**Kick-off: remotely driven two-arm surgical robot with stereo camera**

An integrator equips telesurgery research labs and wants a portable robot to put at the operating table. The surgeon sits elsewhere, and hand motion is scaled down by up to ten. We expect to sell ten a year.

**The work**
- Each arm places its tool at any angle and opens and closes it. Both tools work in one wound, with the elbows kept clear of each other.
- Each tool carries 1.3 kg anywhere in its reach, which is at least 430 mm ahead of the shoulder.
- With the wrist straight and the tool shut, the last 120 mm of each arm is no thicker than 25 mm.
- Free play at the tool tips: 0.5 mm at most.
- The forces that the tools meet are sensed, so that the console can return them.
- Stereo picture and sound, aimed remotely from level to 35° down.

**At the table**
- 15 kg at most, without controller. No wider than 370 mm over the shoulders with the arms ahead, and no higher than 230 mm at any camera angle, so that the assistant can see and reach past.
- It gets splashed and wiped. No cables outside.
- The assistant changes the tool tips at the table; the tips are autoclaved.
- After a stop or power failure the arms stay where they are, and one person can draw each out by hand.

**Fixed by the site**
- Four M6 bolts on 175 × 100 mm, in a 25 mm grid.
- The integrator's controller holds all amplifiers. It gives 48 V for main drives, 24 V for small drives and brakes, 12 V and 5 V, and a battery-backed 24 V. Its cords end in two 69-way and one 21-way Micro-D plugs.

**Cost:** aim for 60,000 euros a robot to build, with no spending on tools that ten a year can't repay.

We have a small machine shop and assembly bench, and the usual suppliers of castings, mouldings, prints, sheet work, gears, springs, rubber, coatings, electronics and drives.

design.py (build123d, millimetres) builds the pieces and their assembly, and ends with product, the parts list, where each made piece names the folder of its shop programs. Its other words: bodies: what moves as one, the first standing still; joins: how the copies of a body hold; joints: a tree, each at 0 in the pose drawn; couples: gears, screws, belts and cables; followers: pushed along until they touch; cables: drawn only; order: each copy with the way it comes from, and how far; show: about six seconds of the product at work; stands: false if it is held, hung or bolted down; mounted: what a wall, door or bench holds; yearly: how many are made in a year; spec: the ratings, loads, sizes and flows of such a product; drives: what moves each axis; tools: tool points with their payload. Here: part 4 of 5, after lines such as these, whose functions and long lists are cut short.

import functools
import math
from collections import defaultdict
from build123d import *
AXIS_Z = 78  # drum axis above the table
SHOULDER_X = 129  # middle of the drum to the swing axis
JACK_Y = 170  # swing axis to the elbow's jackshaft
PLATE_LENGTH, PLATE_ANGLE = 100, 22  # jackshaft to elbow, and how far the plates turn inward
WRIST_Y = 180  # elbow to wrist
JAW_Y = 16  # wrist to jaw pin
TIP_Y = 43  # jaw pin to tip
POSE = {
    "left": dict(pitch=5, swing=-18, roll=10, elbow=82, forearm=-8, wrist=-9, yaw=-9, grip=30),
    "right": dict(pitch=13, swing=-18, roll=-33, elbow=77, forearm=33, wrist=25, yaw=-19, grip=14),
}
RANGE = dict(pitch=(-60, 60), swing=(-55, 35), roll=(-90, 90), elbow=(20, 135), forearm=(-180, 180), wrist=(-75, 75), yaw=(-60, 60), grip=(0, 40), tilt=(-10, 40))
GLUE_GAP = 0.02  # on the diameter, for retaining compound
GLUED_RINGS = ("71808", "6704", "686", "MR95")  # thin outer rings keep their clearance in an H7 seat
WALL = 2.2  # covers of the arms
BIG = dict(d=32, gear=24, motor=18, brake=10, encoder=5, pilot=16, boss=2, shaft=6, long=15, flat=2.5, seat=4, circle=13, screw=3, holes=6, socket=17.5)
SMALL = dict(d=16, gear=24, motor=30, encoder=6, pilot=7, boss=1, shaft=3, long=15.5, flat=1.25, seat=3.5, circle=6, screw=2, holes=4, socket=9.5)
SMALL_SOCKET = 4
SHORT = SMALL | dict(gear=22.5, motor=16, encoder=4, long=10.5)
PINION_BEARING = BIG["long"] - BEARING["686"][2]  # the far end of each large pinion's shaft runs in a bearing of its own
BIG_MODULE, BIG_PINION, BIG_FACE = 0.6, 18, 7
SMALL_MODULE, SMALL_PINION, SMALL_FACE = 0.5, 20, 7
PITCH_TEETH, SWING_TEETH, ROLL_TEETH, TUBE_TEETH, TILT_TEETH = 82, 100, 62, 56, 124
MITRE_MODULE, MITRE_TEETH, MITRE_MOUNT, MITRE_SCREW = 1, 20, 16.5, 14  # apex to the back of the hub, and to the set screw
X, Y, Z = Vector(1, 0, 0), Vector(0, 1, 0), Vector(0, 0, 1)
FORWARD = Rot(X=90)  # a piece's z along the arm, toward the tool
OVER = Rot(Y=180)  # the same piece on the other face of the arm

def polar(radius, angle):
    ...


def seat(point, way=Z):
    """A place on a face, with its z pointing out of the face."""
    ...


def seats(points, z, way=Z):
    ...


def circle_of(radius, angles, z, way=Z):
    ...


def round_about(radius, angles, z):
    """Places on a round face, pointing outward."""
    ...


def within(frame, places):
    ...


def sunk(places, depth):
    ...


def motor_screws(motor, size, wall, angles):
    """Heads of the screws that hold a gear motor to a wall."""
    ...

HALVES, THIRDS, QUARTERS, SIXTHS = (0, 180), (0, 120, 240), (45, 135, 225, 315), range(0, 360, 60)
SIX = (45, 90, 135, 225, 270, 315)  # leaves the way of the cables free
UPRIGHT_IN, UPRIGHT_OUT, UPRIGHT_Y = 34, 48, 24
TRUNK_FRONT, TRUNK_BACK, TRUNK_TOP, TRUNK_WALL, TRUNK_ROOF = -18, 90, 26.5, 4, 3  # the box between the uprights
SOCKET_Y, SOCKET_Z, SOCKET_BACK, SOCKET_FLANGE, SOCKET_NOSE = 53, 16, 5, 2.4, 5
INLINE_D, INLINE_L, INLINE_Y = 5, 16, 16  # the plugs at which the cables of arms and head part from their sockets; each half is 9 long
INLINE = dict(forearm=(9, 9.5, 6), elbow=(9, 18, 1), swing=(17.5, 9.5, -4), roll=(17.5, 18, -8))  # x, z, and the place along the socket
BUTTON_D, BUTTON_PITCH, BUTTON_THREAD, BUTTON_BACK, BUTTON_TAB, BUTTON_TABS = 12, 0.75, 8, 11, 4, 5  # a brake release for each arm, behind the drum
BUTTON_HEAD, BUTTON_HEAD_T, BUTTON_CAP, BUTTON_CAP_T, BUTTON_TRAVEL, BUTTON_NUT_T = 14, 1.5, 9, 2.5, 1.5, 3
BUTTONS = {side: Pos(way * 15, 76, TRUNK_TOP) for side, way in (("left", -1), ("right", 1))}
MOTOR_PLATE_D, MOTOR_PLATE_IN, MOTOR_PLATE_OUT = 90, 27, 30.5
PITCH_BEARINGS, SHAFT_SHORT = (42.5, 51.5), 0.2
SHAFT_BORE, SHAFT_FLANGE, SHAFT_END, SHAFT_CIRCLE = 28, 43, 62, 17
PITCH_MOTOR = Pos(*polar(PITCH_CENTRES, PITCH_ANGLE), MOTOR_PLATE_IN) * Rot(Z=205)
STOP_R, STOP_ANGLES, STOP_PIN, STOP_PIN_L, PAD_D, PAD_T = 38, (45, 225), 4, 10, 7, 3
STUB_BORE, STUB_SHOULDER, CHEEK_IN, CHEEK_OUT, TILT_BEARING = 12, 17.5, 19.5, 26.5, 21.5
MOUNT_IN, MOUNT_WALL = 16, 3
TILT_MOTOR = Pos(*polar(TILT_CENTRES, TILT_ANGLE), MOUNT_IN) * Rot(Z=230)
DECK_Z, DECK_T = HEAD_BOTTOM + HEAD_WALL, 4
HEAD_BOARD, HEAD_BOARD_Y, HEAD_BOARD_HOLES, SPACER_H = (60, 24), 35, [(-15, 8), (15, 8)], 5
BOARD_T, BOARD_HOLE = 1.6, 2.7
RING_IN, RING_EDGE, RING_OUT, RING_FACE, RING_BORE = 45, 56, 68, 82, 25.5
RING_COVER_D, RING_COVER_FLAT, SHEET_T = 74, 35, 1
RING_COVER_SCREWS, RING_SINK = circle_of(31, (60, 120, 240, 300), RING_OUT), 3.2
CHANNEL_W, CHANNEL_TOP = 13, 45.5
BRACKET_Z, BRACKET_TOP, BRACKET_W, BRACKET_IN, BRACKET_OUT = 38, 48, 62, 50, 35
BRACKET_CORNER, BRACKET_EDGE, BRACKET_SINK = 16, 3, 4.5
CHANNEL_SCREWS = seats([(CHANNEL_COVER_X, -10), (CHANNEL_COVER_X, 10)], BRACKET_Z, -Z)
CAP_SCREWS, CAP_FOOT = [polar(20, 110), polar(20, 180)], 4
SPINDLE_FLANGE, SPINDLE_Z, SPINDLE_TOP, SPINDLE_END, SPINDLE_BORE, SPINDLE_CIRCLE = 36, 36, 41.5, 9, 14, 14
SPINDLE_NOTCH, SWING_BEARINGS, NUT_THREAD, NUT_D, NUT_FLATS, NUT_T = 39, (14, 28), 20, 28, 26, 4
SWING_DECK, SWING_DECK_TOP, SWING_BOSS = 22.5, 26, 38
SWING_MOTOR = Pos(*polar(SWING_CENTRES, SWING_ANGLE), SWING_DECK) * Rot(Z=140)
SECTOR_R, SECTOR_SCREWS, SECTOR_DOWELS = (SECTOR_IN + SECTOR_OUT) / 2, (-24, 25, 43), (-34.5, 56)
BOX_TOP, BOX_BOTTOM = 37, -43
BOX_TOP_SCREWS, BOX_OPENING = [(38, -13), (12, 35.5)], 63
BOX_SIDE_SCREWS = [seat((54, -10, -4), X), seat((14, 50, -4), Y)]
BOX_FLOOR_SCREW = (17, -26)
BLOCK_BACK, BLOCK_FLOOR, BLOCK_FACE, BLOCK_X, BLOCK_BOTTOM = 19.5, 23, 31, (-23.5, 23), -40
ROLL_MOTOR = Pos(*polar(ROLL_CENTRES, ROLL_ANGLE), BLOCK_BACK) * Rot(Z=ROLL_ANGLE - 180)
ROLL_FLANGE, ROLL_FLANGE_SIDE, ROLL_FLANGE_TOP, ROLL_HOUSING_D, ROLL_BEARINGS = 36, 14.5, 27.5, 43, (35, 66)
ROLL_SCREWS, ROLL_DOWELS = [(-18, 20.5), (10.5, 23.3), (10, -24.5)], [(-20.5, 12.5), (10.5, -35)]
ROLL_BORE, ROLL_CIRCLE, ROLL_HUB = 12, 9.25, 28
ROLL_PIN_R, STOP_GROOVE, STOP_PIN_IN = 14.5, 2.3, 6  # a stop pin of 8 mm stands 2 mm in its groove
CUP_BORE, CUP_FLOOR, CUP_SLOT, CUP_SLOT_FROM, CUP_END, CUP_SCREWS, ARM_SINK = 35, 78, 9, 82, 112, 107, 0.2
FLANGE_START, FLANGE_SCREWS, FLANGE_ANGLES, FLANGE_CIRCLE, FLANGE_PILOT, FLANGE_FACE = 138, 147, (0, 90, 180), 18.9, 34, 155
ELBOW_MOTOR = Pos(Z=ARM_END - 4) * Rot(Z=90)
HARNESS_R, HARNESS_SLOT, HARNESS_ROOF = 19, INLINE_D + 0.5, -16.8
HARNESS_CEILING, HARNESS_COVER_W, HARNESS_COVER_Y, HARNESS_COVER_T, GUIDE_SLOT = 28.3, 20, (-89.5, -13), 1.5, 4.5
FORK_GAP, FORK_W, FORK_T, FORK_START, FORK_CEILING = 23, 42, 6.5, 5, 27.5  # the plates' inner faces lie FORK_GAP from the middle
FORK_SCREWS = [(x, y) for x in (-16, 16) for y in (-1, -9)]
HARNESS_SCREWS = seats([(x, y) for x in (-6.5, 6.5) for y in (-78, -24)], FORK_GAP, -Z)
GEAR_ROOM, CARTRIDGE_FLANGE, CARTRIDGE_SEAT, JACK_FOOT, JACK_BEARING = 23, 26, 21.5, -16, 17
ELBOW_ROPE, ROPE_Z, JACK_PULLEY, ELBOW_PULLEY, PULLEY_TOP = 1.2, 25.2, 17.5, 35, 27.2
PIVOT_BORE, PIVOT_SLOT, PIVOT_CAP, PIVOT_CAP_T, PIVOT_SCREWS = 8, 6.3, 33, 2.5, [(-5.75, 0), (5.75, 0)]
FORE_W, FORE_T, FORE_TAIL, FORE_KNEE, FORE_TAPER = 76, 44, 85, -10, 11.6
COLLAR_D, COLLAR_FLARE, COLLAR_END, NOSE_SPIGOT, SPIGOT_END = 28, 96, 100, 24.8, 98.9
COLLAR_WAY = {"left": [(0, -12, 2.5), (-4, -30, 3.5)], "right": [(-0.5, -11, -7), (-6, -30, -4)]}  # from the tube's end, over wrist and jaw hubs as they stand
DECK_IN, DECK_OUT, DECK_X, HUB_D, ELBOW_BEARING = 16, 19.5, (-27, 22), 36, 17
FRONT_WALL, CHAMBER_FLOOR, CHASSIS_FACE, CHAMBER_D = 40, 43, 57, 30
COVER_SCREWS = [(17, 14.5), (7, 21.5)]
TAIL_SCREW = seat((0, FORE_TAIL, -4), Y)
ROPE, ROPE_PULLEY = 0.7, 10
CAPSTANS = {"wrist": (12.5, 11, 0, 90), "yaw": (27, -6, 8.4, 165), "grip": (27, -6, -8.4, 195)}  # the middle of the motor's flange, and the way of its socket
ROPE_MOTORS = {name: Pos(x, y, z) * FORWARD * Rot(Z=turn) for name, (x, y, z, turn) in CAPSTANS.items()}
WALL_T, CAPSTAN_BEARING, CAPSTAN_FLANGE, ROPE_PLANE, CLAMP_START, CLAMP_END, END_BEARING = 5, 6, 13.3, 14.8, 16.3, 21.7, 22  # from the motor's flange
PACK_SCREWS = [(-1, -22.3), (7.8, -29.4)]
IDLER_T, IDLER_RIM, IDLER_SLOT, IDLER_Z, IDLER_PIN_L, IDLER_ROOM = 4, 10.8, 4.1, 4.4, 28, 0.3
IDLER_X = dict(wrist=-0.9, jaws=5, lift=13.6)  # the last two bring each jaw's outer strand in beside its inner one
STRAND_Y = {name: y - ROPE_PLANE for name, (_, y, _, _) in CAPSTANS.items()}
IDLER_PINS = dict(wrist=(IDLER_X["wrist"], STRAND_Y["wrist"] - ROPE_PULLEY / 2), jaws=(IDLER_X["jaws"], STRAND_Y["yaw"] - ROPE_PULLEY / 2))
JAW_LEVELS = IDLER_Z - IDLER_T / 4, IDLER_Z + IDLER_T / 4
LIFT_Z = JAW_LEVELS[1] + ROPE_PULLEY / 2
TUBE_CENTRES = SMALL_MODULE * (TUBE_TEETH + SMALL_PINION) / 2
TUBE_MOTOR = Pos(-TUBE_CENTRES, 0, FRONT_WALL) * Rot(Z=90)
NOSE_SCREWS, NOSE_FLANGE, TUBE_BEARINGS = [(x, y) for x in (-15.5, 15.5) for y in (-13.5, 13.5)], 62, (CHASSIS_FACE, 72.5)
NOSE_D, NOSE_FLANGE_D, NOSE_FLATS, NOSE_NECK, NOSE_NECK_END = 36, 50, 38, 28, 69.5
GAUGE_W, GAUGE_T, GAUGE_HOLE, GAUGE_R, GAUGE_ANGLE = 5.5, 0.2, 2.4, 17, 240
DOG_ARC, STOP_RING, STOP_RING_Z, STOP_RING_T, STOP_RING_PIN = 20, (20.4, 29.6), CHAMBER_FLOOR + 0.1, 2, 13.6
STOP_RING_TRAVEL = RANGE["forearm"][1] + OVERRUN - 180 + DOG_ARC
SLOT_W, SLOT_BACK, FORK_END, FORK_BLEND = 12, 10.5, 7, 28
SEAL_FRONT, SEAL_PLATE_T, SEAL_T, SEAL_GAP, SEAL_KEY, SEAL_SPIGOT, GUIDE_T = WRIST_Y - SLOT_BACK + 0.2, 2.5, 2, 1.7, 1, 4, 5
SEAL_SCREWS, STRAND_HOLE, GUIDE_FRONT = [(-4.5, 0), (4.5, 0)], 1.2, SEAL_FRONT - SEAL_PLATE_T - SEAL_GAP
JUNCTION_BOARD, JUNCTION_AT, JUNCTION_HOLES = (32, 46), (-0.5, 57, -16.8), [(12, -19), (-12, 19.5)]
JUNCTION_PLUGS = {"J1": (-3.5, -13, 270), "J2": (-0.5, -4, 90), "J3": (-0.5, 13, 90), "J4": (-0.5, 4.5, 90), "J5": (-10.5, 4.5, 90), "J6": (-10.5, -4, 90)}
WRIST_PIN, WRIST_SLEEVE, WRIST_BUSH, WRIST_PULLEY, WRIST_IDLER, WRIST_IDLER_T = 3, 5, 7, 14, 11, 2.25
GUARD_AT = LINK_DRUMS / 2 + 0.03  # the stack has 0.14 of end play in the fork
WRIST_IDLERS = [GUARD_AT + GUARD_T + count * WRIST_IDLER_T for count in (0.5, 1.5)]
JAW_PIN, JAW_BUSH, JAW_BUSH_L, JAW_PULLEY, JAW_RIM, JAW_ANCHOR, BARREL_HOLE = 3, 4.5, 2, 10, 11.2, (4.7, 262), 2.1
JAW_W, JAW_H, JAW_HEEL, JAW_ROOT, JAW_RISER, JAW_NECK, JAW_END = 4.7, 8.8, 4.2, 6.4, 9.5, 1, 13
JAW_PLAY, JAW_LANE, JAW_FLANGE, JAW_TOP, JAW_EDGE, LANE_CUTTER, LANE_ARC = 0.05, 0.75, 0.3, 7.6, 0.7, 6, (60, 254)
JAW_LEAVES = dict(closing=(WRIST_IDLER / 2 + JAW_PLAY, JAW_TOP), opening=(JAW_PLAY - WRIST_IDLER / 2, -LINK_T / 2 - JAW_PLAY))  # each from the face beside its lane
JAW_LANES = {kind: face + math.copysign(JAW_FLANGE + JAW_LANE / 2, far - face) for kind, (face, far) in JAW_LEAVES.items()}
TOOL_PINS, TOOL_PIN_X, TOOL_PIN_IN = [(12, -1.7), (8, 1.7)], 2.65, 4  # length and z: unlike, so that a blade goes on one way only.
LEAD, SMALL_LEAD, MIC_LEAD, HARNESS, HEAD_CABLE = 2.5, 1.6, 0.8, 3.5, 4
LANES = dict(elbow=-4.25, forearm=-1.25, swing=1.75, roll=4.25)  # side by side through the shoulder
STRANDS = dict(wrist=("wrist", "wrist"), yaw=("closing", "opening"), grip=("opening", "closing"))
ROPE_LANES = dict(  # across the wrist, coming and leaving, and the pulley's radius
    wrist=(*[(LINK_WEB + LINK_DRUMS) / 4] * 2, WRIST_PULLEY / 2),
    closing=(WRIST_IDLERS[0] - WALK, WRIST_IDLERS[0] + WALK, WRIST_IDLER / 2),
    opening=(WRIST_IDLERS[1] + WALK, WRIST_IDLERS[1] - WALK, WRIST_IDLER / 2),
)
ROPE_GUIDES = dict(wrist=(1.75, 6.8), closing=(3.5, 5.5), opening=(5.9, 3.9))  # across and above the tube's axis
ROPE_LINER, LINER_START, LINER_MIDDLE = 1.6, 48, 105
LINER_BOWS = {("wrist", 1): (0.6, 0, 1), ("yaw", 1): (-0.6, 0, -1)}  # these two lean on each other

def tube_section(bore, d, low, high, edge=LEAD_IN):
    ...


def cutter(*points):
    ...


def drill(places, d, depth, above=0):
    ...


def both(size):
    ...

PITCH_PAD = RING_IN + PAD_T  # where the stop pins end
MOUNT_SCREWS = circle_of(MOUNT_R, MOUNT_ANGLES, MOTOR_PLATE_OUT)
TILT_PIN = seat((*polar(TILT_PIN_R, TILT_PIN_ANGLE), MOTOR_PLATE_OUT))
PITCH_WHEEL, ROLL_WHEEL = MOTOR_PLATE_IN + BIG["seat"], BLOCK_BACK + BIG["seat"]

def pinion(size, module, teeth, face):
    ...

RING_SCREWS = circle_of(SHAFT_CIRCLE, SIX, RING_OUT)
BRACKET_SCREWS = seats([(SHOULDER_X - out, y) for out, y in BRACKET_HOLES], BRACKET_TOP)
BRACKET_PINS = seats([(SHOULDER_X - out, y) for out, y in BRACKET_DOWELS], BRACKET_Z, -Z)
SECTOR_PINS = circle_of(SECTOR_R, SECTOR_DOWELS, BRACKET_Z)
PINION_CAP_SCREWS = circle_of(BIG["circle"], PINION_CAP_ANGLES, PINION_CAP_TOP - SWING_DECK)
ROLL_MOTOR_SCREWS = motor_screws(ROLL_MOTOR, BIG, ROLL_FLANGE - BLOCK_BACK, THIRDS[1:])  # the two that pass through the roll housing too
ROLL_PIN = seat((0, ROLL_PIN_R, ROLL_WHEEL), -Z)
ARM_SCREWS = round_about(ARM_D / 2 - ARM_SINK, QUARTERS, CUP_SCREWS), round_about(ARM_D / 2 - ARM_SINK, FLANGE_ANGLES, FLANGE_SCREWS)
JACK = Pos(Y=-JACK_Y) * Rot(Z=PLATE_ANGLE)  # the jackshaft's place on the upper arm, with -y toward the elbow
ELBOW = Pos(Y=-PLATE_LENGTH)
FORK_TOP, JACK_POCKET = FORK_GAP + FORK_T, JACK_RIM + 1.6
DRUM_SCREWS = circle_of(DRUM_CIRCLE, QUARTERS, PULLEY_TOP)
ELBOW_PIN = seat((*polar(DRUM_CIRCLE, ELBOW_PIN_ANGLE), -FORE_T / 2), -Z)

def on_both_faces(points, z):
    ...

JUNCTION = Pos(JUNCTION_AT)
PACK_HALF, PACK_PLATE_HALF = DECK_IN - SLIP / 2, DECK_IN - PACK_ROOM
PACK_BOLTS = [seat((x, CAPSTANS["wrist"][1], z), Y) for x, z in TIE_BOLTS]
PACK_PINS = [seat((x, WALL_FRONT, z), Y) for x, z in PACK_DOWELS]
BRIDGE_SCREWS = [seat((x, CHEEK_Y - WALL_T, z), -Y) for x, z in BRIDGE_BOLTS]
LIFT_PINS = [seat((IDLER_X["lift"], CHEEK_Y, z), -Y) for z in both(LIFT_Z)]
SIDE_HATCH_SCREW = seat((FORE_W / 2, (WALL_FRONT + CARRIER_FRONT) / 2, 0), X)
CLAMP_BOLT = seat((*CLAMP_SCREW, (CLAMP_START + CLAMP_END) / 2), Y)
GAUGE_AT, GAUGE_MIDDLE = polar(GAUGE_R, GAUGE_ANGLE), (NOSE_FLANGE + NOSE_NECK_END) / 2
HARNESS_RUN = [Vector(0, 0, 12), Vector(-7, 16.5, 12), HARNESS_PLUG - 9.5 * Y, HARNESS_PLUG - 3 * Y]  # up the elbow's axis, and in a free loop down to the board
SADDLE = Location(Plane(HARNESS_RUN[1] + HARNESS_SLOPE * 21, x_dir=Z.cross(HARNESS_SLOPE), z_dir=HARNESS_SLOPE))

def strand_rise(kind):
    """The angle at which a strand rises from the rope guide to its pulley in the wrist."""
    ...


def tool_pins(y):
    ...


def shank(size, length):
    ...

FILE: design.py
def make_jack_post():
    with BuildPart() as jack_post:
        add(cutter(*shank(2, 6), (1, 0)))
        with BuildSketch():
            RegularPolygon(1.7, 6, major_radius=False)
        extrude(amount=SOCKET_NOSE)
        drill([seat((0, 0, SOCKET_NOSE))], 2, 3.5)
    return jack_post.part


def make_inline_plug():
    """Plug and socket, mated."""
    body, ring = INLINE_D / 2 - 0.3, INLINE_D / 2
    return cutter((body, 0), (body, 0.3 * INLINE_L), (ring, 0.3 * INLINE_L), (ring, 0.7 * INLINE_L), (body, 0.7 * INLINE_L), (body, INLINE_L))


def make_button_body():
    head, barrel, block = BUTTON_HEAD / 2, BUTTON_D / 2, BUTTON_D / 2 - 1
    with BuildPart() as body:
        add(cutter((block, -BUTTON_BACK), (block, -BUTTON_THREAD), (barrel, -BUTTON_THREAD), (barrel, 0), (head, 0), (head, BUTTON_HEAD_T - 0.8), (head - 0.8, BUTTON_HEAD_T)))
        drill([seat((0, 0, BUTTON_HEAD_T))], BUTTON_CAP + 0.2, BUTTON_CAP_T + BUTTON_TRAVEL + 0.1)
        with Locations(*[(x, 0, -BUTTON_BACK) for x in both(BUTTON_TABS / 2)]):
            Box(0.5, 2.2, BUTTON_TAB, align=(Align.CENTER, Align.CENTER, Align.MAX))
    return body.part


def make_button_cap():
    return cutter((BUTTON_CAP / 2, BUTTON_HEAD_T - BUTTON_CAP_T), (BUTTON_CAP / 2, BUTTON_HEAD_T))


def make_button_nut():
    with BuildPart() as nut:
        with BuildSketch(Plane.XY.offset(-TRUNK_ROOF)):
            RegularPolygon(BUTTON_HEAD / 2, 6, major_radius=False)
            Circle(BUTTON_D / 2, mode=Mode.SUBTRACT)
        extrude(amount=-BUTTON_NUT_T)
    return nut.part


def make_gauge_foil():
    """Two bridges on one foil, with the block in which their lead ends."""
    with BuildPart() as foil:
        revolve(tube_section(NOSE_NECK + GLUE_GAP, NOSE_NECK + 2 * GAUGE_T, GAUGE_MIDDLE - GAUGE_W / 2, GAUGE_MIDDLE + GAUGE_W / 2, 0), Axis.Z)
        with Locations(Rot(Z=GAUGE_ANGLE) * Pos(NOSE_NECK / 2 + GAUGE_T / 2, 0, GAUGE_MIDDLE)):
            Box(GAUGE_R + 0.8 - NOSE_NECK / 2, 2.5, GAUGE_W / 2, align=(Align.MIN, Align.CENTER, Align.MIN))
    return foil.part


# ---------------------------------------------------------------- where every copy goes, and in what order
# Screws, set screws and the two lock nuts go in with medium thread locker, the hatches' without; "glue" on a shaft or in a seat is retaining compound.
# Cables, rope liners and wrist ropes have no steps: they are drawn in as each joint is built. The cables of arms and head end in round plugs that pass every way one by one
PLACES, BODIES = defaultdict(list), defaultdict(list, frame=[])
JOINS, JOINTS, COUPLES, FOLLOWERS, DRIVES, TOOLS, CABLES = [], [], [], [], [], [], []
DRUM = {side: Location(Plane((0, 0, AXIS_Z), x_dir=Z, z_dir=way)) for side, way in (("left", -X), ("right", X))}
HEAD = Pos(Z=AXIS_Z)
HEAD_BOARD_AT = HEAD * Pos(0, HEAD_BOARD_Y, DECK_Z + DECK_T + SPACER_H)
RATINGS = {  # N m rated and peak, degrees a second
    "pitch": (12, 15, 90), "swing": (14.5, 18, 90), "roll": (9, 11, 120), "elbow": (4.2, 6, 120),  # the elbow's are what its mitre gears bear
    "forearm": (1.9, 2.7, 120), "wrist": (1.05, 1.25, 240), "yaw": (0.75, 1.05, 300), "grip": (0.75, 1.05, 300), "tilt": (1.6, 3, 30),
}


def point(frame, *local):
    return (frame * Pos(*local)).position


def toward(frame, way):
    return point(frame, way) - frame.position


def listed(vector):
    return [round(value, 4) for value in vector]


def copy(name, body, place):
    PLACES[name].append(place)
    BODIES[body].append(f"{name}-{len(PLACES[name])}")
    return BODIES[body][-1]


class Steps(list):
    """Steps of the order. Ways are in the frame of what is put, and lead from its place outward."""

    def move(self, copies, frame, *ways):
        ways = [toward(frame, way) for way in ways]
        if len(ways) > 1:
            self.append({"put": copies, "path": [listed(way) for way in ways]})
        else:
            self.append({"put": copies, **({"from": listed(ways[0].normalized()), "travel": round(ways[0].length)} if ways else {})})

    def fit(self, name, body, place, *ways, **joins):
        label = copy(name, body, place)
        self.move([label], place, *ways)
        JOINS.extend([label, other, how] for how, other in joins.items())
        return label

    def each(self, name, body, places, way=30 * Z, **joins):
        """Copies that don't touch each other: one step for each direction."""
        alike = defaultdict(list)
        for place in places:
            alike[tuple(round(value, 3) for value in toward(place, way))].append(copy(name, body, place))
        for along, labels in alike.items():
            self.move(labels, Location(), Vector(along))
            JOINS.extend([label, other, how] for label in labels for how, other in joins.items())
        return [label for labels in alike.values() for label in labels]

    def screws(self, name, body, frame, places, further=3):
        self.each(name, body, within(frame, places), (float(name.split("x")[-1]) + further) * Z)

    def group(self, name, steps, frame, *ways):
        self.append({"group": name, "steps": list(steps)})
        self.move(["@" + name], frame, *ways)

    def bearing(self, name, place, outer_body, inner_body, way):
        rings = copy(f"Bearing {name} outer ring", outer_body, place), copy(f"Bearing {name} inner ring", inner_body, place)
        self.move(list(rings), place, way)
        return rings

    def gear_motor(self, kind, body, place, rotor, turned):
        """A gear motor goes in from behind; "turned" is the place of its shaft."""
        gearhead = copy(f"{kind} gearhead", body, place)
        parts = [copy(f"{kind} {part}", body, place) for part in ("motor", "brake", "encoder") if part != "brake" or kind == "Large"]
        shaft = copy(f"{kind} motor shaft", rotor, turned)
        self.move([gearhead, *parts, shaft], place, -80 * Z)
        hinge(rotor, body, place)
        return gearhead, shaft


def seated(bearings, housing, shaft, how="press"):
    """Joins the rings; without "how" the shaft slips into the inner one."""
    for outer, inner in bearings:
        JOINS.append([outer, housing, "glue" if outer.split()[1] in GLUED_RINGS else "press"])
        if how:
            JOINS.append([inner, shaft, how])


def hinge(name, on, frame, axis=Z, limits=None):
    JOINTS.append({"name": name, "type": "hinge", "on": on, "moves": name, "at": listed(frame.position), "axis": listed(toward(frame, axis)), **({"range": limits} if limits else {})})


def geared(follower, driver, ratio, **more):
    """The ratio holds for axes that point the same way."""
    first, second = (Vector(joint["axis"]) for name in (follower, driver) for joint in JOINTS if joint["name"] == name)
    COUPLES.append({"follows": follower, "drive": driver, "ratio": -ratio if first.dot(second) < -0.999 else ratio, **more})


def drive(joint, motor, **more):
    rated, peak, speed = RATINGS[joint.split()[-1]]
    DRIVES.append({"joint": joint, "by": list(motor), "rated": rated, "peak": peak, "speed": speed, "brake": motor[0].startswith("Large"), **more})


def meshed(motor, teeth, wheel, wheel_teeth):
    """The place of a pinion on its motor, turned so that its teeth fall between the wheel's."""
    local = wheel.inverse() * motor
    line, own = (math.degrees(math.atan2(way.Y, way.X)) for way in (local.position, toward(local, X)))
    return motor * Rot(Z=line + 180 + (180 + line * wheel_teeth) / teeth - own)


def cable(d, corners, finish="black rubber"):
    """A cable through corners (body, point[, radius]), each rounded to three diameters or to its own radius."""
    points = [corner[1] for corner in corners]
    ways = [(b - a).normalized() for a, b in zip(points, points[1:])]
    through = [(corners[0][0], points[0], ways[0])]
    for (body, corner, *radius), into, onward in zip(corners[1:], ways, ways[1:]):
        back = (radius or [3.03 * d])[0] * math.tan(math.radians(into.get_angle(onward)) / 2)
        through += [(body, corner - into * back, into), (body, corner + onward * back, onward)] if back > 0.3 else [(body, corner, (into + onward).normalized())]
    through.append((corners[-1][0], points[-1], ways[-1]))
    CABLES.append({"d": d, "finish": finish, "through": [[body, listed(at), listed(way)] for body, at, way in through]})


def socket_of(motor, size, rear=False, off=0):
    """Where a lead enters a gear motor, from its front or its rear, or a point "off" before that."""
    back = size["gear"] + size["motor"] + size.get("brake", size["encoder"])
    return point(motor, size["socket"], 0, -back - off if rear else size.get("brake", SMALL_SOCKET) - back + off)


class Arm:
    """One arm with its half of the drum. Each link is named for the joint that moves it."""

    def __init__(self, side):
        self.side, self.drum, pose = side, DRUM[side], POSE[side]
        self.link, self.catches = {name: f"{side} {name}" for name in pose}, {}
        self.shoulder = HEAD * (OVER if side == "right" else Location()) * Rot(X=pose["pitch"])
        self.ring, self.bracket = self.shoulder * Rot(Y=-90), self.shoulder * Pos(X=-SHOULDER_X)
        self.box = self.bracket * Rot(Z=pose["swing"])
        self.upper = self.box * Rot(Y=pose["roll"])
        self.plates = self.upper * JACK
        self.fore = self.plates * ELBOW * Rot(Z=pose["elbow"] - PLATE_ANGLE)
        self.tube = self.fore * Rot(Y=pose["forearm"])
        self.wrist = self.tube * Pos(Y=-WRIST_Y) * Rot(X=pose["wrist"])
        self.tool = self.wrist * Pos(Y=-JAW_Y) * Rot(Z=pose["yaw"])
        self.jaws = {"yaw": self.tool * Rot(Z=pose["grip"] / 2), "grip": self.tool * Rot(Z=-pose["grip"] / 2) * OVER}
        axes = [(self.shoulder, X), (self.bracket, Z), (self.box, Y), (self.fore, Z), (self.fore, Y), (self.wrist, X), (self.tool, Z), (self.tool, -Z)]
        for (name, link), on, (frame, axis) in zip(self.link.items(), ["frame", *self.link.values()], axes):
            hinge(link, on, frame, axis, [limit - pose[name] for limit in RANGE[name]])

    def pitch_drive(self):
        """Motor plate with the pitch motor and one lever of the head."""
        steps, drum, rotor = Steps(), self.drum, f"{self.side} pitch pinion"
        motor = drum * PITCH_MOTOR
        turned = meshed(motor, BIG_PINION, self.ring, PITCH_TEETH)
        plate = steps.fit("Motor plate", "frame", drum)
        steps.fit("Stub liner", "frame", drum, 15 * Z, glue=plate)
        if self.side == "right":
            steps.fit("Dowel 3x8", "frame", drum * TILT_PIN * Pos(Z=-8), 15 * Z, press=plate)
        lever = Steps()
        self.lever = lever.fit("Tilt sector" if self.side == "right" else "Tilt arm", "tilt", drum)
        bearing = lever.bearing("6802", drum * Pos(Z=TILT_BEARING), "tilt", "frame", 10 * Z)
        steps.group(f"{self.side} tilt lever", lever, drum, -10 * Z)  # pressed on by the inner ring, through the lever's hole
        seated([bearing], self.lever, plate)
        unit = steps.gear_motor("Large", "frame", motor, rotor, turned)
        steps.screws("Sunk screw M3x8", "frame", motor, motor_screws(Location(), BIG, MOTOR_PLATE_OUT - MOTOR_PLATE_IN, THIRDS))
        self.pitch_pinion, self.pitch_shaft = steps.fit("Large pinion", rotor, turned, 15 * Z, glue=unit[1]), unit[1]
        drive(self.link["pitch"], unit)
        return steps

    def end_housing(self):
        steps, drum, link = Steps(), self.drum, self.link["pitch"]
        housing = steps.fit("End housing", "frame", drum)
        for top in within(drum, circle_of(STOP_R, STOP_ANGLES, PITCH_PAD)):
            pin = steps.fit("Dowel 4x10", "frame", top * Pos(Z=-STOP_PIN_L), 15 * Z, press=housing)
            steps.fit("Stop pad", "frame", top * Pos(Z=-PAD_T), 10 * Z, glue=pin)
        outer = steps.bearing("71808", drum * Pos(Z=PITCH_BEARINGS[1]), "frame", link, 15 * Z)
        shaft = steps.fit("Shoulder shaft", link, self.ring, 25 * Z)
        steps.fit("Bearing spacer", link, self.ring, -25 * Z)
        inner = steps.bearing("71808", drum * Pos(Z=PITCH_BEARINGS[0]), "frame", link, -25 * Z)
        seated([outer, inner], housing, shaft)
        seated([steps.bearing("686", drum * PITCH_MOTOR * Pos(Z=PINION_BEARING), "frame", f"{self.side} pitch pinion", -15 * Z)], housing, self.pitch_shaft, "glue")
        wheel = steps.fit("Pitch wheel", link, self.ring, -20 * Z)
        steps.screws("Sunk screw M3x16", link, self.ring, circle_of(SHAFT_CIRCLE, SIX, PITCH_WHEEL, -Z))
        geared(f"{self.side} pitch pinion", link, -PITCH_TEETH / BIG_PINION, between=[self.pitch_pinion, wheel])
        return steps

    def wrist_stack(self):
        """Link, washers and idlers on their sleeve."""
        steps, link, bushed = Steps(), self.link, Steps()
        across = self.tube * Pos(Y=-WRIST_Y) * Rot(Y=90)
        self.pulled = {"wrist": bushed.fit("Wrist link", link["wrist"], self.wrist)}
        bushed.fit("Wrist bush", link["wrist"], across, 10 * Z, press=self.pulled["wrist"])
        steps.fit("Wrist sleeve", link["forearm"], across)
        steps.group(f"{self.side} wrist link", bushed, across, 12 * Z)
        for face in (across, across * OVER):
            steps.fit("Guard washer", link["forearm"], face * Pos(Z=GUARD_AT), 10 * Z)
            for z in WRIST_IDLERS:
                steps.fit("Wrist idler", link["forearm"], face * Pos(Z=z), 10 * Z)
        return steps

    def jaw_hub(self, name):
        steps, body, jaw = Steps(), self.link[name], self.jaws[name]
        hub = self.pulled[name] = steps.fit("Jaw hub", body, jaw)
        self.catches[name] = steps.fit("Tool catch", body, jaw, -10 * X, weld=hub)
        steps.each("Jaw bush", body, [jaw * seat((0, 0, JAW_TOP)), jaw * seat((0, 0, JAW_LEAVES["opening"][0]), -Z)], 8 * Z, press=hub)
        for length, place in tool_pins(TOOL_PIN_IN - JAW_END):
            steps.fit(f"Dowel 2.5x{length}", body, jaw * place, 15 * Z, press=hub)
        return steps

    def gland(self):
        steps, link, rolling = Steps(), self.link["forearm"], self.tube * FORWARD
        plate = steps.fit("Seal plate", link, rolling)
        steps.fit("Rope seal", link, rolling, -10 * Z)
        steps.fit("Rope guide", link, rolling, -10 * Z)
        steps.screws("Cap screw M2x10", link, rolling, seats(SEAL_SCREWS, GUIDE_FRONT - GUIDE_T, -Z))
        JOINS.append([plate, self.forearm_tube, "glue"])
        return steps

    def nose(self, pinion):
        """The forearm tube in its housing, with wrist and ropes: made up on the bench, and changed as one spare.

        Each strand comes with its barrel on. Its plain end goes in at the fork, through the gland and down its liner; behind the tube its ball is swaged on, to a gauge.
        """
        steps, link, name = Steps(), self.link, self.side
        fixed, rolling = self.fore * FORWARD, self.tube * FORWARD
        housing = steps.fit("Nose housing", link["elbow"], fixed)
        foil = copy("Gauge foil", link["elbow"], fixed)
        steps.append({"put": [foil], "in_place": "wound"})
        JOINS.append([foil, housing, "glue"])
        seated([steps.bearing("MR95", fixed * Pos(-TUBE_CENTRES, 0, CHASSIS_FACE), link["elbow"], f"{name} forearm pinion", -10 * Z)], housing, pinion, "glue")
        front = steps.bearing("71804", fixed * Pos(Z=TUBE_BEARINGS[1]), link["elbow"], link["forearm"], 10 * Z)
        self.forearm_tube = tube = steps.fit("Forearm tube", link["forearm"], rolling, 45 * Z)
        rear = steps.bearing("6704", fixed * Pos(Z=TUBE_BEARINGS[0]), link["elbow"], link["forearm"], -20 * Z)
        seated([front, rear], housing, tube)
        self.tube_wheel = steps.fit("Tube wheel", link["forearm"], rolling, -15 * Z, glue=tube)
        steps.group(f"{name} gland", self.gland(), rolling, -135 * Z)
        steps.group(f"{name} wrist", self.wrist_stack(), self.tube, -25 * Y)
        steps.fit("Dowel 3x20", link["forearm"], self.tube * Pos(Y=-WRIST_Y) * Rot(Y=90) * Pos(Z=-10), 25 * Z, press=tube)
        hubs = self.jaw_hub("yaw")
        hubs.group(f"{name} second jaw hub", self.jaw_hub("grip"), self.jaws["grip"], 15 * X)
        steps.group(f"{name} jaw hubs", hubs, self.wrist, -20 * Y)
        steps.fit("Dowel 3x16", link["wrist"], self.tool * Pos(Z=-8), 20 * Z, press=self.pulled["wrist"])
        return steps

    def rope_motors(self):
        """Three motors with their capstans and all idlers, as one pack. While it is half way in, the six balls are passed round the idlers and laid in their keyholes."""
        steps, comb, behind, bridge, link, fore = Steps(), Steps(), Steps(), Steps(), self.link["elbow"], self.fore
        places, rotors = {name: fore * motor for name, motor in ROPE_MOTORS.items()}, {name: f"{self.side} {name} capstan" for name in CAPSTANS}
        wall, carrier, span = steps.fit("Motor wall", link, fore), comb.fit("Bearing carrier", link, fore), bridge.fit("Capstan bridge", link, fore)
        behind.fit("Wrist motor plate", link, fore)
        units, bearings, ends = {}, {}, {}
        for name, place in places.items():
            holder, seat_steps, end_steps = (behind, steps, comb) if name == "wrist" else (steps, comb, bridge)
            units[name] = holder.gear_motor("Small", link, place, rotors[name], place)
            holder.screws("Sunk screw M2x8", link, place, motor_screws(Location(), SMALL, WALL_T, HALVES))
            bearings[name] = seat_steps.bearing("695", place * Pos(Z=CAPSTAN_BEARING), link, rotors[name], 15 * Z)
            ends[name] = end_steps.bearing("695", place * Pos(Z=END_BEARING), link, rotors[name], -15 * Z)
        steps.group(f"{self.side} wrist motor", behind, fore, 20 * Y)

        def capstan(name, housing, end_housing):
            place, rotor, clamp = places[name], rotors[name], Steps()
            half = steps.fit("Capstan", rotor, place, 30 * Z, glue=units[name][1])
            seated([bearings[name]], housing, half, "glue")
            seated([ends[name]], end_housing, half, None)
            clamp.fit("Clamp drum", rotor, place, clamp=half)
            clamp.screws("Cap screw M2x8", rotor, place, [CLAMP_BOLT])
            steps.group(f"{rotor} clamp", clamp, place, 20 * Z)
            geared(rotor, self.link[name], dict(wrist=WRIST_PULLEY, yaw=JAW_PULLEY, grip=-JAW_PULLEY)[name] / ROPE_PULLEY, cable=True)
            # Each jaw has its own motor. Both also turn with the wrist, and the second with the yaw too; a couple and "with" name one joint each
            drive(self.link[name], units[name], **{"wrist": {}, "yaw": {"with": self.link["wrist"]}, "grip": {"with": self.link["yaw"]}}[name])

        comb.each("Idler", link, [fore * Pos(*IDLER_PINS["wrist"], z) for z in both(IDLER_Z)], -20 * X)
        for z in JAW_LEVELS:
            comb.each("Jaw idler", link, [fore * Pos(*IDLER_PINS["jaws"], level) for level in both(z)], -20 * X)
        comb.each("Dowel 3x28", link, within(fore, seats(IDLER_PINS.values(), PACK_HALF - IDLER_PIN_L)), 35 * Z, press=carrier)
        comb.each("Idler", link, [fore * Pos(IDLER_X["lift"], STRAND_Y["yaw"], z) * FORWARD for z in both(LIFT_Z)], 30 * X)
        comb.each("Dowel 3x18", link, within(fore, sunk(LIFT_PINS, 14)), 25 * Z, press=carrier)
        comb.each("Dowel 3x8", link, within(fore, sunk(PACK_PINS, 4)), 10 * Z, press=carrier)
        capstan("wrist", wall, carrier)
        steps.group(f"{self.side} bearing carrier", comb, fore, -25 * Y)
        steps.screws("Cap screw M3x30", link, fore, PACK_BOLTS)
        for name in ("yaw", "grip"):
            capstan(name, carrier, span)
        steps.group(f"{self.side} capstan bridge", bridge, fore, -15 * Y)
        steps.screws("Cap screw M3x10", link, fore, BRIDGE_SCREWS)
        return steps

    def forearm(self):
        steps, link, fore, name = Steps(), self.link["elbow"], self.fore, self.side
        ahead, rotor, ring = fore * FORWARD, f"{name} forearm pinion", f"{name} stop ring"
        motor = ahead * TUBE_MOTOR
        turned = meshed(motor, SMALL_PINION, self.tube * FORWARD, TUBE_TEETH)
        self.chassis = steps.fit("Forearm chassis", link, fore)
        steps.fit("Dowel 3x8", link, fore * ELBOW_PIN * Pos(Z=FORK_GAP - FORE_T / 2 - STOP_PIN_IN), 10 * Z, press=self.chassis)
        steps.fit("Dowel 2.5x8", link, ahead * Pos(STOP_RING_PIN, 0, STOP_RING_Z + STOP_RING_T - 8), 25 * Z, press=self.chassis)
        steps.fit("Gauge liner", link, ahead * Pos(*GAUGE_AT), 30 * Z, glue=self.chassis)
        stop = steps.fit("Stop ring", ring, ahead, 20 * Z)
        hinge(ring, link, fore, Y, list(both(STOP_RING_TRAVEL)))
        unit = steps.gear_motor("Small", link, motor, rotor, turned)
        steps.screws("Sunk screw M2x6", link, motor, motor_screws(Location(), SMALL, CHAMBER_FLOOR - FRONT_WALL, HALVES))
        gear = steps.fit("Tube pinion", rotor, turned, 20 * Z, glue=unit[1])
        steps.group(f"{name} nose", self.nose(gear), ahead, 20 * Z)
        steps.screws("Cap screw M2.5x10", link, ahead, seats(NOSE_SCREWS, NOSE_FLANGE))
        steps.group(f"{name} rope motors", self.rope_motors(), fore, 35 * X)
        steps.screws("Sunk screw M2.5x8", link, fore, on_both_faces(PACK_SCREWS, DECK_OUT))  # the ropes are tensioned now, in plain sight
        geared(rotor, self.link["forearm"], -TUBE_TEETH / SMALL_PINION, between=[gear, self.tube_wheel])
        FOLLOWERS.append({"joint": ring, "between": [stop, self.forearm_tube], "pushed": True})
        drive(self.link["forearm"], unit)
        self.elbow_bearings = [steps.bearing("6802", fore * face * Pos(Z=ELBOW_BEARING), link, self.link["roll"], 10 * Z) for face in (Location(), OVER)]
        upper, lower = Steps(), Steps()
        cover = upper.fit("Upper forearm cover", link, fore)
        upper.each("Insert M2.5", link, sunk([fore * TAIL_SCREW], WALL + 0.1), 10 * Z, press=cover)
        floor = lower.fit("Lower forearm cover", link, fore)
        lower.each("Insert M2.5", link, within(fore * JUNCTION, seats(JUNCTION_HOLES, 0)), 25 * Z, press=floor)
        lower.fit("Junction board", link, fore * JUNCTION, 25 * Z)
        lower.screws("Pan screw M2.5x5", link, fore * JUNCTION, seats(JUNCTION_HOLES, BOARD_T))
        tie = copy("Cable tie", link, fore * SADDLE)
        lower.append({"put": [tie], "in_place": "tied"})
        JOINS.append([tie, floor, "tie"])
        steps.group(f"{name} lower forearm cover", lower, fore, -35 * Z)  # the leads are plugged in from above, beside the motors
        steps.group(f"{name} upper forearm cover", upper, fore, 35 * Z)
        steps.screws("Sunk screw M2.5x6", link, fore, on_both_faces(COVER_SCREWS, FORE_T / 2) + [TAIL_SCREW])
        over_wrist = [toward(ahead.inverse() * self.tube, Vector(way)) for way in [(0, COLLAR_END - WRIST_Y - FORK_END + 1, 0), *COLLAR_WAY[name]]]
        JOINS.append([steps.fit("Nose collar", link, ahead, *over_wrist, snap=cover), floor, "snap"])
        steps.fit("Forearm hatch", link, fore, 10 * X)
        steps.screws("Sunk screw M2.5x6", link, fore, [SIDE_HATCH_SCREW])
        self.elbow_drum = steps.fit("Elbow drum", link, fore, 15 * Z)
        steps.screws("Sunk screw M2.5x10", link, fore, DRUM_SCREWS)
        blades = {jaw: steps.fit("Blade", self.link[jaw], place, -15 * Y, snap=self.catches[jaw]) for jaw, place in self.jaws.items()}
        TOOLS.append({"on": blades["yaw"], "at": listed(point(self.jaws["yaw"], 0, -TIP_Y, 0)), "payload_kg": 1.3})
        return steps

    def upper_arm(self):
        steps, link, plates, name = Steps(), self.link["roll"], self.plates, self.side
        ahead, rotor, jack = self.upper * FORWARD, f"{self.side} elbow pinion", f"{self.side} jackshaft"
        motor, set_screw = ahead * ELBOW_MOTOR, BIG["flat"] + 4
        steps.fit("Motor flange", link, ahead)
        unit = steps.gear_motor("Large", link, motor, rotor, motor)
        steps.screws("Sunk screw M3x10", link, motor, motor_screws(Location(), BIG, FLANGE_FACE - ELBOW_MOTOR.position.Z, THIRDS))
        apex = motor * Pos(Z=JACK_Y - ELBOW_MOTOR.position.Z)
        gear_steps = Steps()
        driver = gear_steps.fit("Mitre gear", rotor, apex)
        gear_steps.screws("Set screw M3x4", rotor, apex, round_about(set_screw - GLUE_GAP / 2, [0], -MITRE_SCREW))
        steps.group(f"{name} mitre gear", gear_steps, apex, 15 * Z)

        turned, shaft_steps, block_steps = self.upper * Pos(Y=-JACK_Y) * Rot(Z=90 + 180 / MITRE_TEETH), Steps(), Steps()
        cartridge = shaft_steps.fit("Cartridge", link, plates)
        top = shaft_steps.bearing("696", plates * Pos(Z=JACK_BEARING), link, jack, -10 * Z)
        shaft = shaft_steps.fit("Jackshaft", jack, turned, 45 * Z)
        shaft_steps.fit("Shim", jack, turned * Pos(Z=MITRE_MOUNT), -40 * Z)
        follower = shaft_steps.fit("Mitre gear", jack, turned * Rot(X=180), 40 * Z)
        shaft_steps.screws("Set screw M3x4", jack, turned, round_about(set_screw, [0], MITRE_SCREW))
        block = block_steps.fit("Elbow block", link, self.upper)
        foot = block_steps.bearing("696", plates * Pos(Z=JACK_FOOT), link, jack, 45 * Z)
        block_steps.group(f"{name} jackshaft", shaft_steps, plates, 45 * Z)
        seated([top], cartridge, shaft, "glue")
        seated([foot], block, shaft, "glue")
        hinge(jack, link, plates)
        steps.group(f"{name} elbow block", block_steps, ahead, 20 * Z)
        steps.screws("Cap screw M2.5x20", link, ahead, circle_of(FLANGE_CIRCLE, QUARTERS, FLANGE_START, -Z))

        steps.group(f"{name} forearm", self.forearm(), plates, -60 * Y)
        for face, bearing in zip((OVER, Location()), self.elbow_bearings[::-1]):
            if face == OVER:
                lined = Steps()
                plate = lined.fit("Harness plate", link, plates * face)
                lined.fit("Harness guide", link, plates * face * ELBOW, -15 * Z, glue=plate)
                lined.fit("Harness cover", link, plates * face, -15 * Z)
                lined.screws("Sunk screw M2x4", link, plates * face, HARNESS_SCREWS)
                steps.group(f"{name} harness plate", lined, plates * face, 20 * Z)
            else:
                rope = copy("Elbow rope", link, plates)
                steps.append({"put": [rope], "in_place": "wound"})
                plate = steps.fit("Elbow plate", link, plates, 20 * Z)
            seated([bearing], self.chassis, plate, None)
            steps.screws("Sunk screw M2.5x12", link, plates * face, seats(FORK_SCREWS, FORK_TOP))
            cap = plates * face * ELBOW * Pos(Z=FORK_TOP)
            steps.fit("Pivot cap", link, cap, 10 * Z)
            steps.screws("Sunk screw M2x6", link, cap, seats(PIVOT_SCREWS, PIVOT_CAP_T))
        steps.fit("Rope cover", link, plates, Vector(0, -4, -0.2), -60 * X, glue=plate)  # once the elbow rope is set
        steps.fit("Upper arm tube", link, ahead, -85 * Z)  # over the harness, which has been laid in the open slots of block and flange
        steps.screws("Sunk screw M2.5x6", link, ahead, ARM_SCREWS[1])
        geared(jack, self.link["elbow"], ELBOW_PULLEY / JACK_PULLEY, between=[shaft, self.elbow_drum], belt=rope)
        geared(rotor, jack, 1, between=[driver, follower])
        JOINS.extend([[driver, unit[1], "glue"], [follower, shaft, "glue"]])
        drive(self.link["elbow"], unit)
        return steps

    def roll_housing(self):
        steps, link = Steps(), self.link
        fixed, rolling = self.box * FORWARD, self.upper * FORWARD
        housing = steps.fit("Roll housing", link["swing"], fixed)
        front = steps.bearing("6805", fixed * Pos(Z=ROLL_BEARINGS[1]), link["swing"], link["roll"], 15 * Z)
        spindle = steps.fit("Roll spindle", link["roll"], rolling, 45 * Z)
        rear = steps.bearing("6805", fixed * Pos(Z=ROLL_BEARINGS[0]), link["swing"], link["roll"], -15 * Z)
        seated([front, rear], housing, spindle)
        self.roll_support = steps.bearing("686", fixed * ROLL_MOTOR * Pos(Z=PINION_BEARING), link["swing"], f"{self.side} roll pinion", -15 * Z), housing
        self.roll_wheel = steps.fit("Roll wheel", link["roll"], rolling, -10 * Z)
        steps.screws("Sunk screw M3x20", link["roll"], rolling, circle_of(ROLL_CIRCLE, SIXTHS, ROLL_WHEEL, -Z))
        steps.fit("Dowel 3x8", link["roll"], rolling * ROLL_PIN * Pos(Z=ROLL_WHEEL - BLOCK_FLOOR - STOP_PIN_IN), 10 * Z, glue=self.roll_wheel)
        steps.fit("Roll liner", link["roll"], rolling, -60 * Z, glue=self.roll_wheel)
        return steps

    def shoulder_plate(self):
        steps, link, frame = Steps(), self.link["pitch"], self.bracket
        plate = steps.fit("Shoulder plate", link, frame)
        steps.each("Dowel 3x8", link, sunk(within(frame, SECTOR_PINS), 3.8), -10 * Z, press=plate)
        steps.fit("Channel cover", link, frame, -20 * Z)
        steps.screws("Sunk screw M2.5x6", link, frame, CHANNEL_SCREWS)
        return steps

    def whole(self):
        """Shoulder box, shoulder plate and upper arm."""
        steps, link, held, box, name = Steps(), self.link["swing"], self.link["pitch"], self.box, self.side
        ahead, top = box * FORWARD, SWING_DECK_TOP - SWING_DECK
        yoke = steps.fit("Shoulder yoke", link, box)
        above = steps.bearing("6804", box * Pos(Z=SWING_BEARINGS[1]), link, held, 15 * Z)
        spindle = steps.fit("Swing spindle", held, self.bracket, 35 * Z)  # a tube backs the inner ring through the empty lower seat
        below = steps.bearing("6804", box * Pos(Z=SWING_BEARINGS[0]), link, held, -65 * Z)  # pressed by both rings at once
        seated([above, below], yoke, spindle)
        steps.fit("Swing liner", held, self.bracket, 35 * Z, glue=spindle)
        steps.fit("Lock nut", held, self.bracket, -60 * Z)
        sector, housing, shafts = copy("Swing sector", held, self.bracket), self.roll_housing(), {}
        for joint, motor, wall, angles, wheel, teeth, ratio in (
            ("swing", box * SWING_MOTOR, top, THIRDS[:2], sector, (self.bracket, SWING_TEETH), SWING_TEETH / BIG_PINION),
            ("roll", ahead * ROLL_MOTOR, BLOCK_FLOOR - BLOCK_BACK, THIRDS[:1], self.roll_wheel, (self.upper * FORWARD, ROLL_TEETH), -ROLL_TEETH / BIG_PINION),
        ):
            rotor, turned = f"{name} {joint} pinion", meshed(motor, BIG_PINION, *teeth)
            unit = steps.gear_motor("Large", link, motor, rotor, turned)
            steps.screws("Sunk screw M3x8", link, motor, motor_screws(Location(), BIG, wall, angles))
            geared(rotor, self.link[joint], ratio, between=[steps.fit("Large pinion", rotor, turned, 20 * Z, glue=unit[1]), wheel])
            drive(self.link[joint], unit)
            shafts[joint] = unit[1]
        steps.move([sector], box, 20 * Z)  # it lies in mesh on the deck until the shoulder plate's dowels find it and its screws draw it up
        cap = steps.fit("Pinion cap", link, box * SWING_MOTOR, 20 * Z)
        steps.screws("Cap screw M3x14", link, box * SWING_MOTOR, PINION_CAP_SCREWS)
        seated([steps.bearing("686", box * SWING_MOTOR * Pos(Z=PINION_BEARING), link, f"{name} swing pinion", 10 * Z)], cap, shafts["swing"], "glue")
        seated([self.roll_support[0]], self.roll_support[1], shafts["roll"], "glue")
        steps.each("Dowel 3x8", link, within(ahead, seats(ROLL_DOWELS, BLOCK_FACE - 4)), 10 * Z, press=yoke)
        steps.group(f"{name} roll housing", housing, ahead, 20 * Z)
        steps.screws("Sunk screw M3x10", link, ahead, seats(ROLL_SCREWS, ROLL_FLANGE), CUP_END - ROLL_FLANGE)
        steps.screws("Sunk screw M3x20", link, ahead, ROLL_MOTOR_SCREWS)
        upper = Steps()
        cover = upper.fit("Upper box cover", link, box)
        upper.each("Insert M2.5", link, sunk(within(box, BOX_SIDE_SCREWS), WALL + 0.1), 10 * Z, press=cover)
        steps.group(f"{name} upper box cover", upper, box, 55 * Z)
        steps.screws("Sunk screw M3x16", link, box, seats(BOX_TOP_SCREWS, BOX_TOP))
        steps.fit("Lower box cover", link, box, -50 * Z)
        steps.screws("Sunk screw M2.5x6", link, box, BOX_SIDE_SCREWS)
        steps.screws("Sunk screw M3x8", link, box, [seat((*BOX_FLOOR_SCREW, BOX_BOTTOM), -Z)])
        steps.group(f"{name} shoulder plate", self.shoulder_plate(), box, 20 * Z)
        steps.screws("Sunk screw M3x16", held, self.bracket, circle_of(SECTOR_R, SECTOR_SCREWS, BRACKET_TOP))
        steps.screws("Sunk screw M3x12", held, self.bracket, circle_of(SPINDLE_CIRCLE, SIX, BRACKET_TOP))
        steps.fit("Shoulder cap", held, self.bracket, 10 * Z)
        steps.screws("Cap screw M3x10", held, self.bracket, seats(CAP_SCREWS, BRACKET_TOP + CAP_FOOT))
        steps.group(f"{name} upper arm", self.upper_arm(), self.upper, -45 * Y)
        steps.screws("Sunk screw M2.5x6", self.link["roll"], self.upper * FORWARD, ARM_SCREWS[0])
        return steps

    def mount(self, steps):
        link = self.link["pitch"]
        ring = Steps()
        flat = ring.fit("Shoulder ring", link, self.ring)
        ring.each("Dowel 3x8", link, sunk(within(self.bracket, BRACKET_PINS), 3.5), -10 * Z, press=flat)
        steps.group(f"{self.side} ring", ring, self.ring, 25 * Z)
        steps.screws("Cap screw M3x10", link, self.ring, sunk(RING_SCREWS, RING_SINK))
        steps.fit("Ring cover", link, self.ring, 10 * Z)
        steps.screws("Pan screw M2.5x5", link, self.ring, sunk(RING_COVER_SCREWS, -SHEET_T))
        steps.group(f"{self.side} arm", self.whole(), self.shoulder, 100 * Z)
        steps.screws("Cap screw M4x14", link, self.bracket, sunk(BRACKET_SCREWS, BRACKET_SINK))

    def wire(self):
        """One lead ends in the drum. Four more cables part at plugs in the trunk, and pass the joints on their axes, side by side, so that they only twist."""
        pitch, swing, roll, elbow = (self.link[name] for name in ("pitch", "swing", "roll", "elbow"))
        out = 1 if self.side == "right" else -1
        inlet, rise, run, groove = UPRIGHT_IN - SOCKET_BACK, (SHAFT_END + RING_OUT) / 2, CHANNEL_TOP - 2, (FORK_GAP + HARNESS_COVER_T + HARNESS_CEILING) / 2

        def in_trunk(*points):
            return [("frame", Vector(out * x, y, z)) for x, y, z in points]

        def to_spindle(name, d):
            (x, z, along), lane = INLINE[name], LANES[name]
            cable(d, in_trunk((inlet, SOCKET_Y + along, (SOCKET_Z + z) / 2 + 1), (x, SOCKET_Y + along, z), (x, INLINE_Y + INLINE_L, z)))
            shoulder = [(-rise, lane, 0), (-rise, lane, run), (-SHOULDER_X, lane, run)]
            return in_trunk((x, INLINE_Y, z), (x, lane, z), (8, lane, AXIS_Z), (MOTOR_PLATE_OUT, lane, AXIS_Z)) + [(pitch, point(self.shoulder, *at)) for at in shoulder]

        def on(body, frame, *points):
            return [(body, point(frame, *at)) for at in points]

        def into(body, motor, size, off, rear=False):
            return [(body, socket_of(motor, size, rear, off)), (body, socket_of(motor, size, rear))]

        plug, x, high = socket_of(self.drum * PITCH_MOTOR, BIG), 13, TRUNK_TOP - 5
        cable(LEAD, in_trunk((inlet, SOCKET_Y + 12, SOCKET_Z + 2), (x, SOCKET_Y + 12, high), (x, 0.4 * plug.Y, high), (x, plug.Y, plug.Z)) + [("frame", plug)])
        for across, along, finish in zip(both(BUTTON_TABS / 2), (14.5, 15.7), ("red plastic", "black rubber")):
            tab = point(BUTTONS[self.side], out * across, 0, -BUTTON_BACK - BUTTON_TAB / 2)
            cable(MIC_LEAD, [("frame", tab), *in_trunk((abs(tab.X), SOCKET_Y + along, tab.Z), (inlet, SOCKET_Y + along, tab.Z))], finish)
        cable(LEAD, to_spindle("swing", LEAD) + on(swing, self.box, (0, LANES["swing"], 2)) + into(swing, self.box * SWING_MOTOR, BIG, 10))
        cable(LEAD, to_spindle("roll", LEAD) + into(swing, self.box * FORWARD * ROLL_MOTOR, BIG, 18))
        cable(LEAD, to_spindle("elbow", LEAD) + on(swing, self.box, (0, LANES["elbow"], 1.8), (0, -BLOCK_BACK, 1.8)) + on(roll, self.upper, (0, 1 - CUP_FLOOR, 1.8)) + into(roll, self.upper * FORWARD * ELBOW_MOTOR, BIG, 10.5, True))
        cable(HARNESS, [
            *to_spindle("forearm", HARNESS), *on(swing, self.box, (0, LANES["forearm"], -1.3), (0, -BLOCK_BACK, -1.3)),
            *on(roll, self.upper, (0, 1 - CUP_FLOOR, -1.3), (0, -CUP_FLOOR - 11, -HARNESS_R), (0, 11 - JACK_Y, -HARNESS_R), (0, -JACK_Y, -groove)),
            *on(roll, self.plates, (0, -PLATE_LENGTH, -groove)), *on(elbow, self.fore, *HARNESS_RUN),
        ])
        top = {name: Vector(JUNCTION_AT) + Vector(x, y, BOARD_T + 4.5) for name, (x, y, _) in JUNCTION_PLUGS.items()}
        wrist, yaw, grip, tube = (socket_of(motor, SMALL, name != "wrist") for name, motor in (ROPE_MOTORS | {"forearm": FORWARD * TUBE_MOTOR}).items())
        gauge = point(FORWARD, *GAUGE_AT, GAUGE_MIDDLE)
        for name, way in {  # each lead comes down on its plug in a loop
            "J2": [wrist, Vector(wrist.X, top["J2"].Y, wrist.Z)],
            "J3": [grip, Vector(grip.X, top["J3"].Y + 3, grip.Z), Vector(grip.X, top["J3"].Y + 3, 3)],
            "J4": [yaw, Vector(yaw.X, top["J4"].Y, yaw.Z)],
            "J5": [tube, tube + 10 * Y],
            "J6": [gauge, Vector(gauge.X, 5, gauge.Z), Vector(-14, 26, gauge.Z), Vector(-14, 42, 0)],
        }.items():
            cable(SMALL_LEAD, on(elbow, self.fore, *way, Vector(top[name].X, top[name].Y, way[-1].Z), top[name]))

    def string(self):
        """Each strand runs from its capstan over idlers into a liner of its own, down the tube, and through the gland to the wrist. Its wraps on capstan and jaw aren't drawn"""
        elbow, tube, idler = self.link["elbow"], self.link["forearm"], ROPE_PULLEY / 2
        for name, (x, _, z, _) in CAPSTANS.items():
            y, pin_x = STRAND_Y[name], IDLER_X["wrist" if name == "wrist" else "jaws"]
            for side, kind in zip((1, -1), STRANDS[name]):
                start, level = [(f"{self.side} {name} capstan", point(self.fore, x, y, z + side * idler))], z + side * idler
                if kind == "closing":  # it crosses between the capstan and the idler that brings it in
                    centres, level = Vector(x - IDLER_X["lift"], LIFT_Z - abs(z)), side * JAW_LEVELS[1]
                    slope = math.asin(ROPE_PULLEY / centres.length) - math.atan2(centres.Y, centres.X)
                    leaves = point(self.fore, x - idler * math.sin(slope), y, z + side * idler * math.cos(slope))
                    start = [(start[0][0], leaves), (elbow, point(self.fore, IDLER_X["lift"] + idler * math.tan(slope / 2), y, level), idler)]
                across, height = ROPE_GUIDES[kind]
                guide = [(tube, point(self.tube, -side * across, back - GUIDE_FRONT, side * height)) for back in (GUIDE_T, 0)]
                off_idler = Vector(pin_x - idler, y - idler, level)
                onward = point(self.fore.inverse(), guide[0][1]) - off_idler
                onward = onward * (LINER_MIDDLE + off_idler.Y) / -onward.Y + Vector(LINER_BOWS.get((name, side), (0, 0, 0)))
                middle = (elbow, point(self.fore, off_idler + onward))
                mouth = (elbow, point(self.fore, off_idler + onward * (LINER_START + off_idler.Y) / -onward.Y))
                corner = pin_x - idler * math.tan(math.atan2(-onward.Y, -onward.X) / 2)
                cable(ROPE_LINER, [mouth, middle, *guide], "amber plastic")
                cable(ROPE, [*start, (elbow, point(self.fore, corner, y, level), idler), middle, *guide, *self.round_wrist(name, side, kind)], "dark grey steel")

    def round_wrist(self, name, side, kind):
        """A strand's corners from the gland on: round the link's drum to its barrel, or a whole turn round its idler and on to its jaw."""
        (coming, leaving, radius), first, bent = ROPE_LANES[kind], -strand_rise(kind), side * POSE[self.side]["wrist"]
        if kind == "wrist":
            wrap, count = 75, 2
            up, ahead = polar(radius, wrap)
            end = -side * leaving, -ahead, side * up
        else:
            lane, count = abs(JAW_LANES[kind]), 4
            wrap = 360 + math.degrees(math.asin(radius / math.hypot(JAW_Y, lane)) - math.atan2(lane, JAW_Y))
            end = -side * JAW_PULLEY / 2, -JAW_Y, side * lane
        step, corners = (wrap + bent - first) / count, []
        for k in range(count):
            up, ahead = polar(radius / math.cos(math.radians(step / 2)), first + (k + 0.5) * step)
            across = coming + (leaving - coming) * k / (count - 1)
            corners.append((self.link["forearm"], point(self.tube, -side * across, -WRIST_Y - ahead, side * up), radius - 0.05))
        return [*corners, (self.link[name], point(self.wrist, *end))]


def tilt_drive(steps, sector):
    mount, drum, rotor = Steps(), DRUM["right"], "tilt pinion"
    motor = drum * TILT_MOTOR
    turned = meshed(motor, SMALL_PINION, drum, TILT_TEETH)
    hinge("tilt", "frame", HEAD, X, list(RANGE["tilt"]))
    mount.fit("Tilt mount", "frame", drum)
    unit = mount.gear_motor("Tilt", "frame", motor, rotor, turned)
    mount.screws("Sunk screw M2x6", "frame", motor, motor_screws(Location(), SHORT, MOUNT_WALL, HALVES))
    geared(rotor, "tilt", -TILT_TEETH / SMALL_PINION, between=[mount.fit("Small pinion", rotor, turned, 15 * Z, glue=unit[1]), sector])
    drive("tilt", unit)
    steps.group("tilt drive", mount, drum, -70 * Z)
    steps.screws("Sunk screw M3x10", "frame", drum, MOUNT_SCREWS)
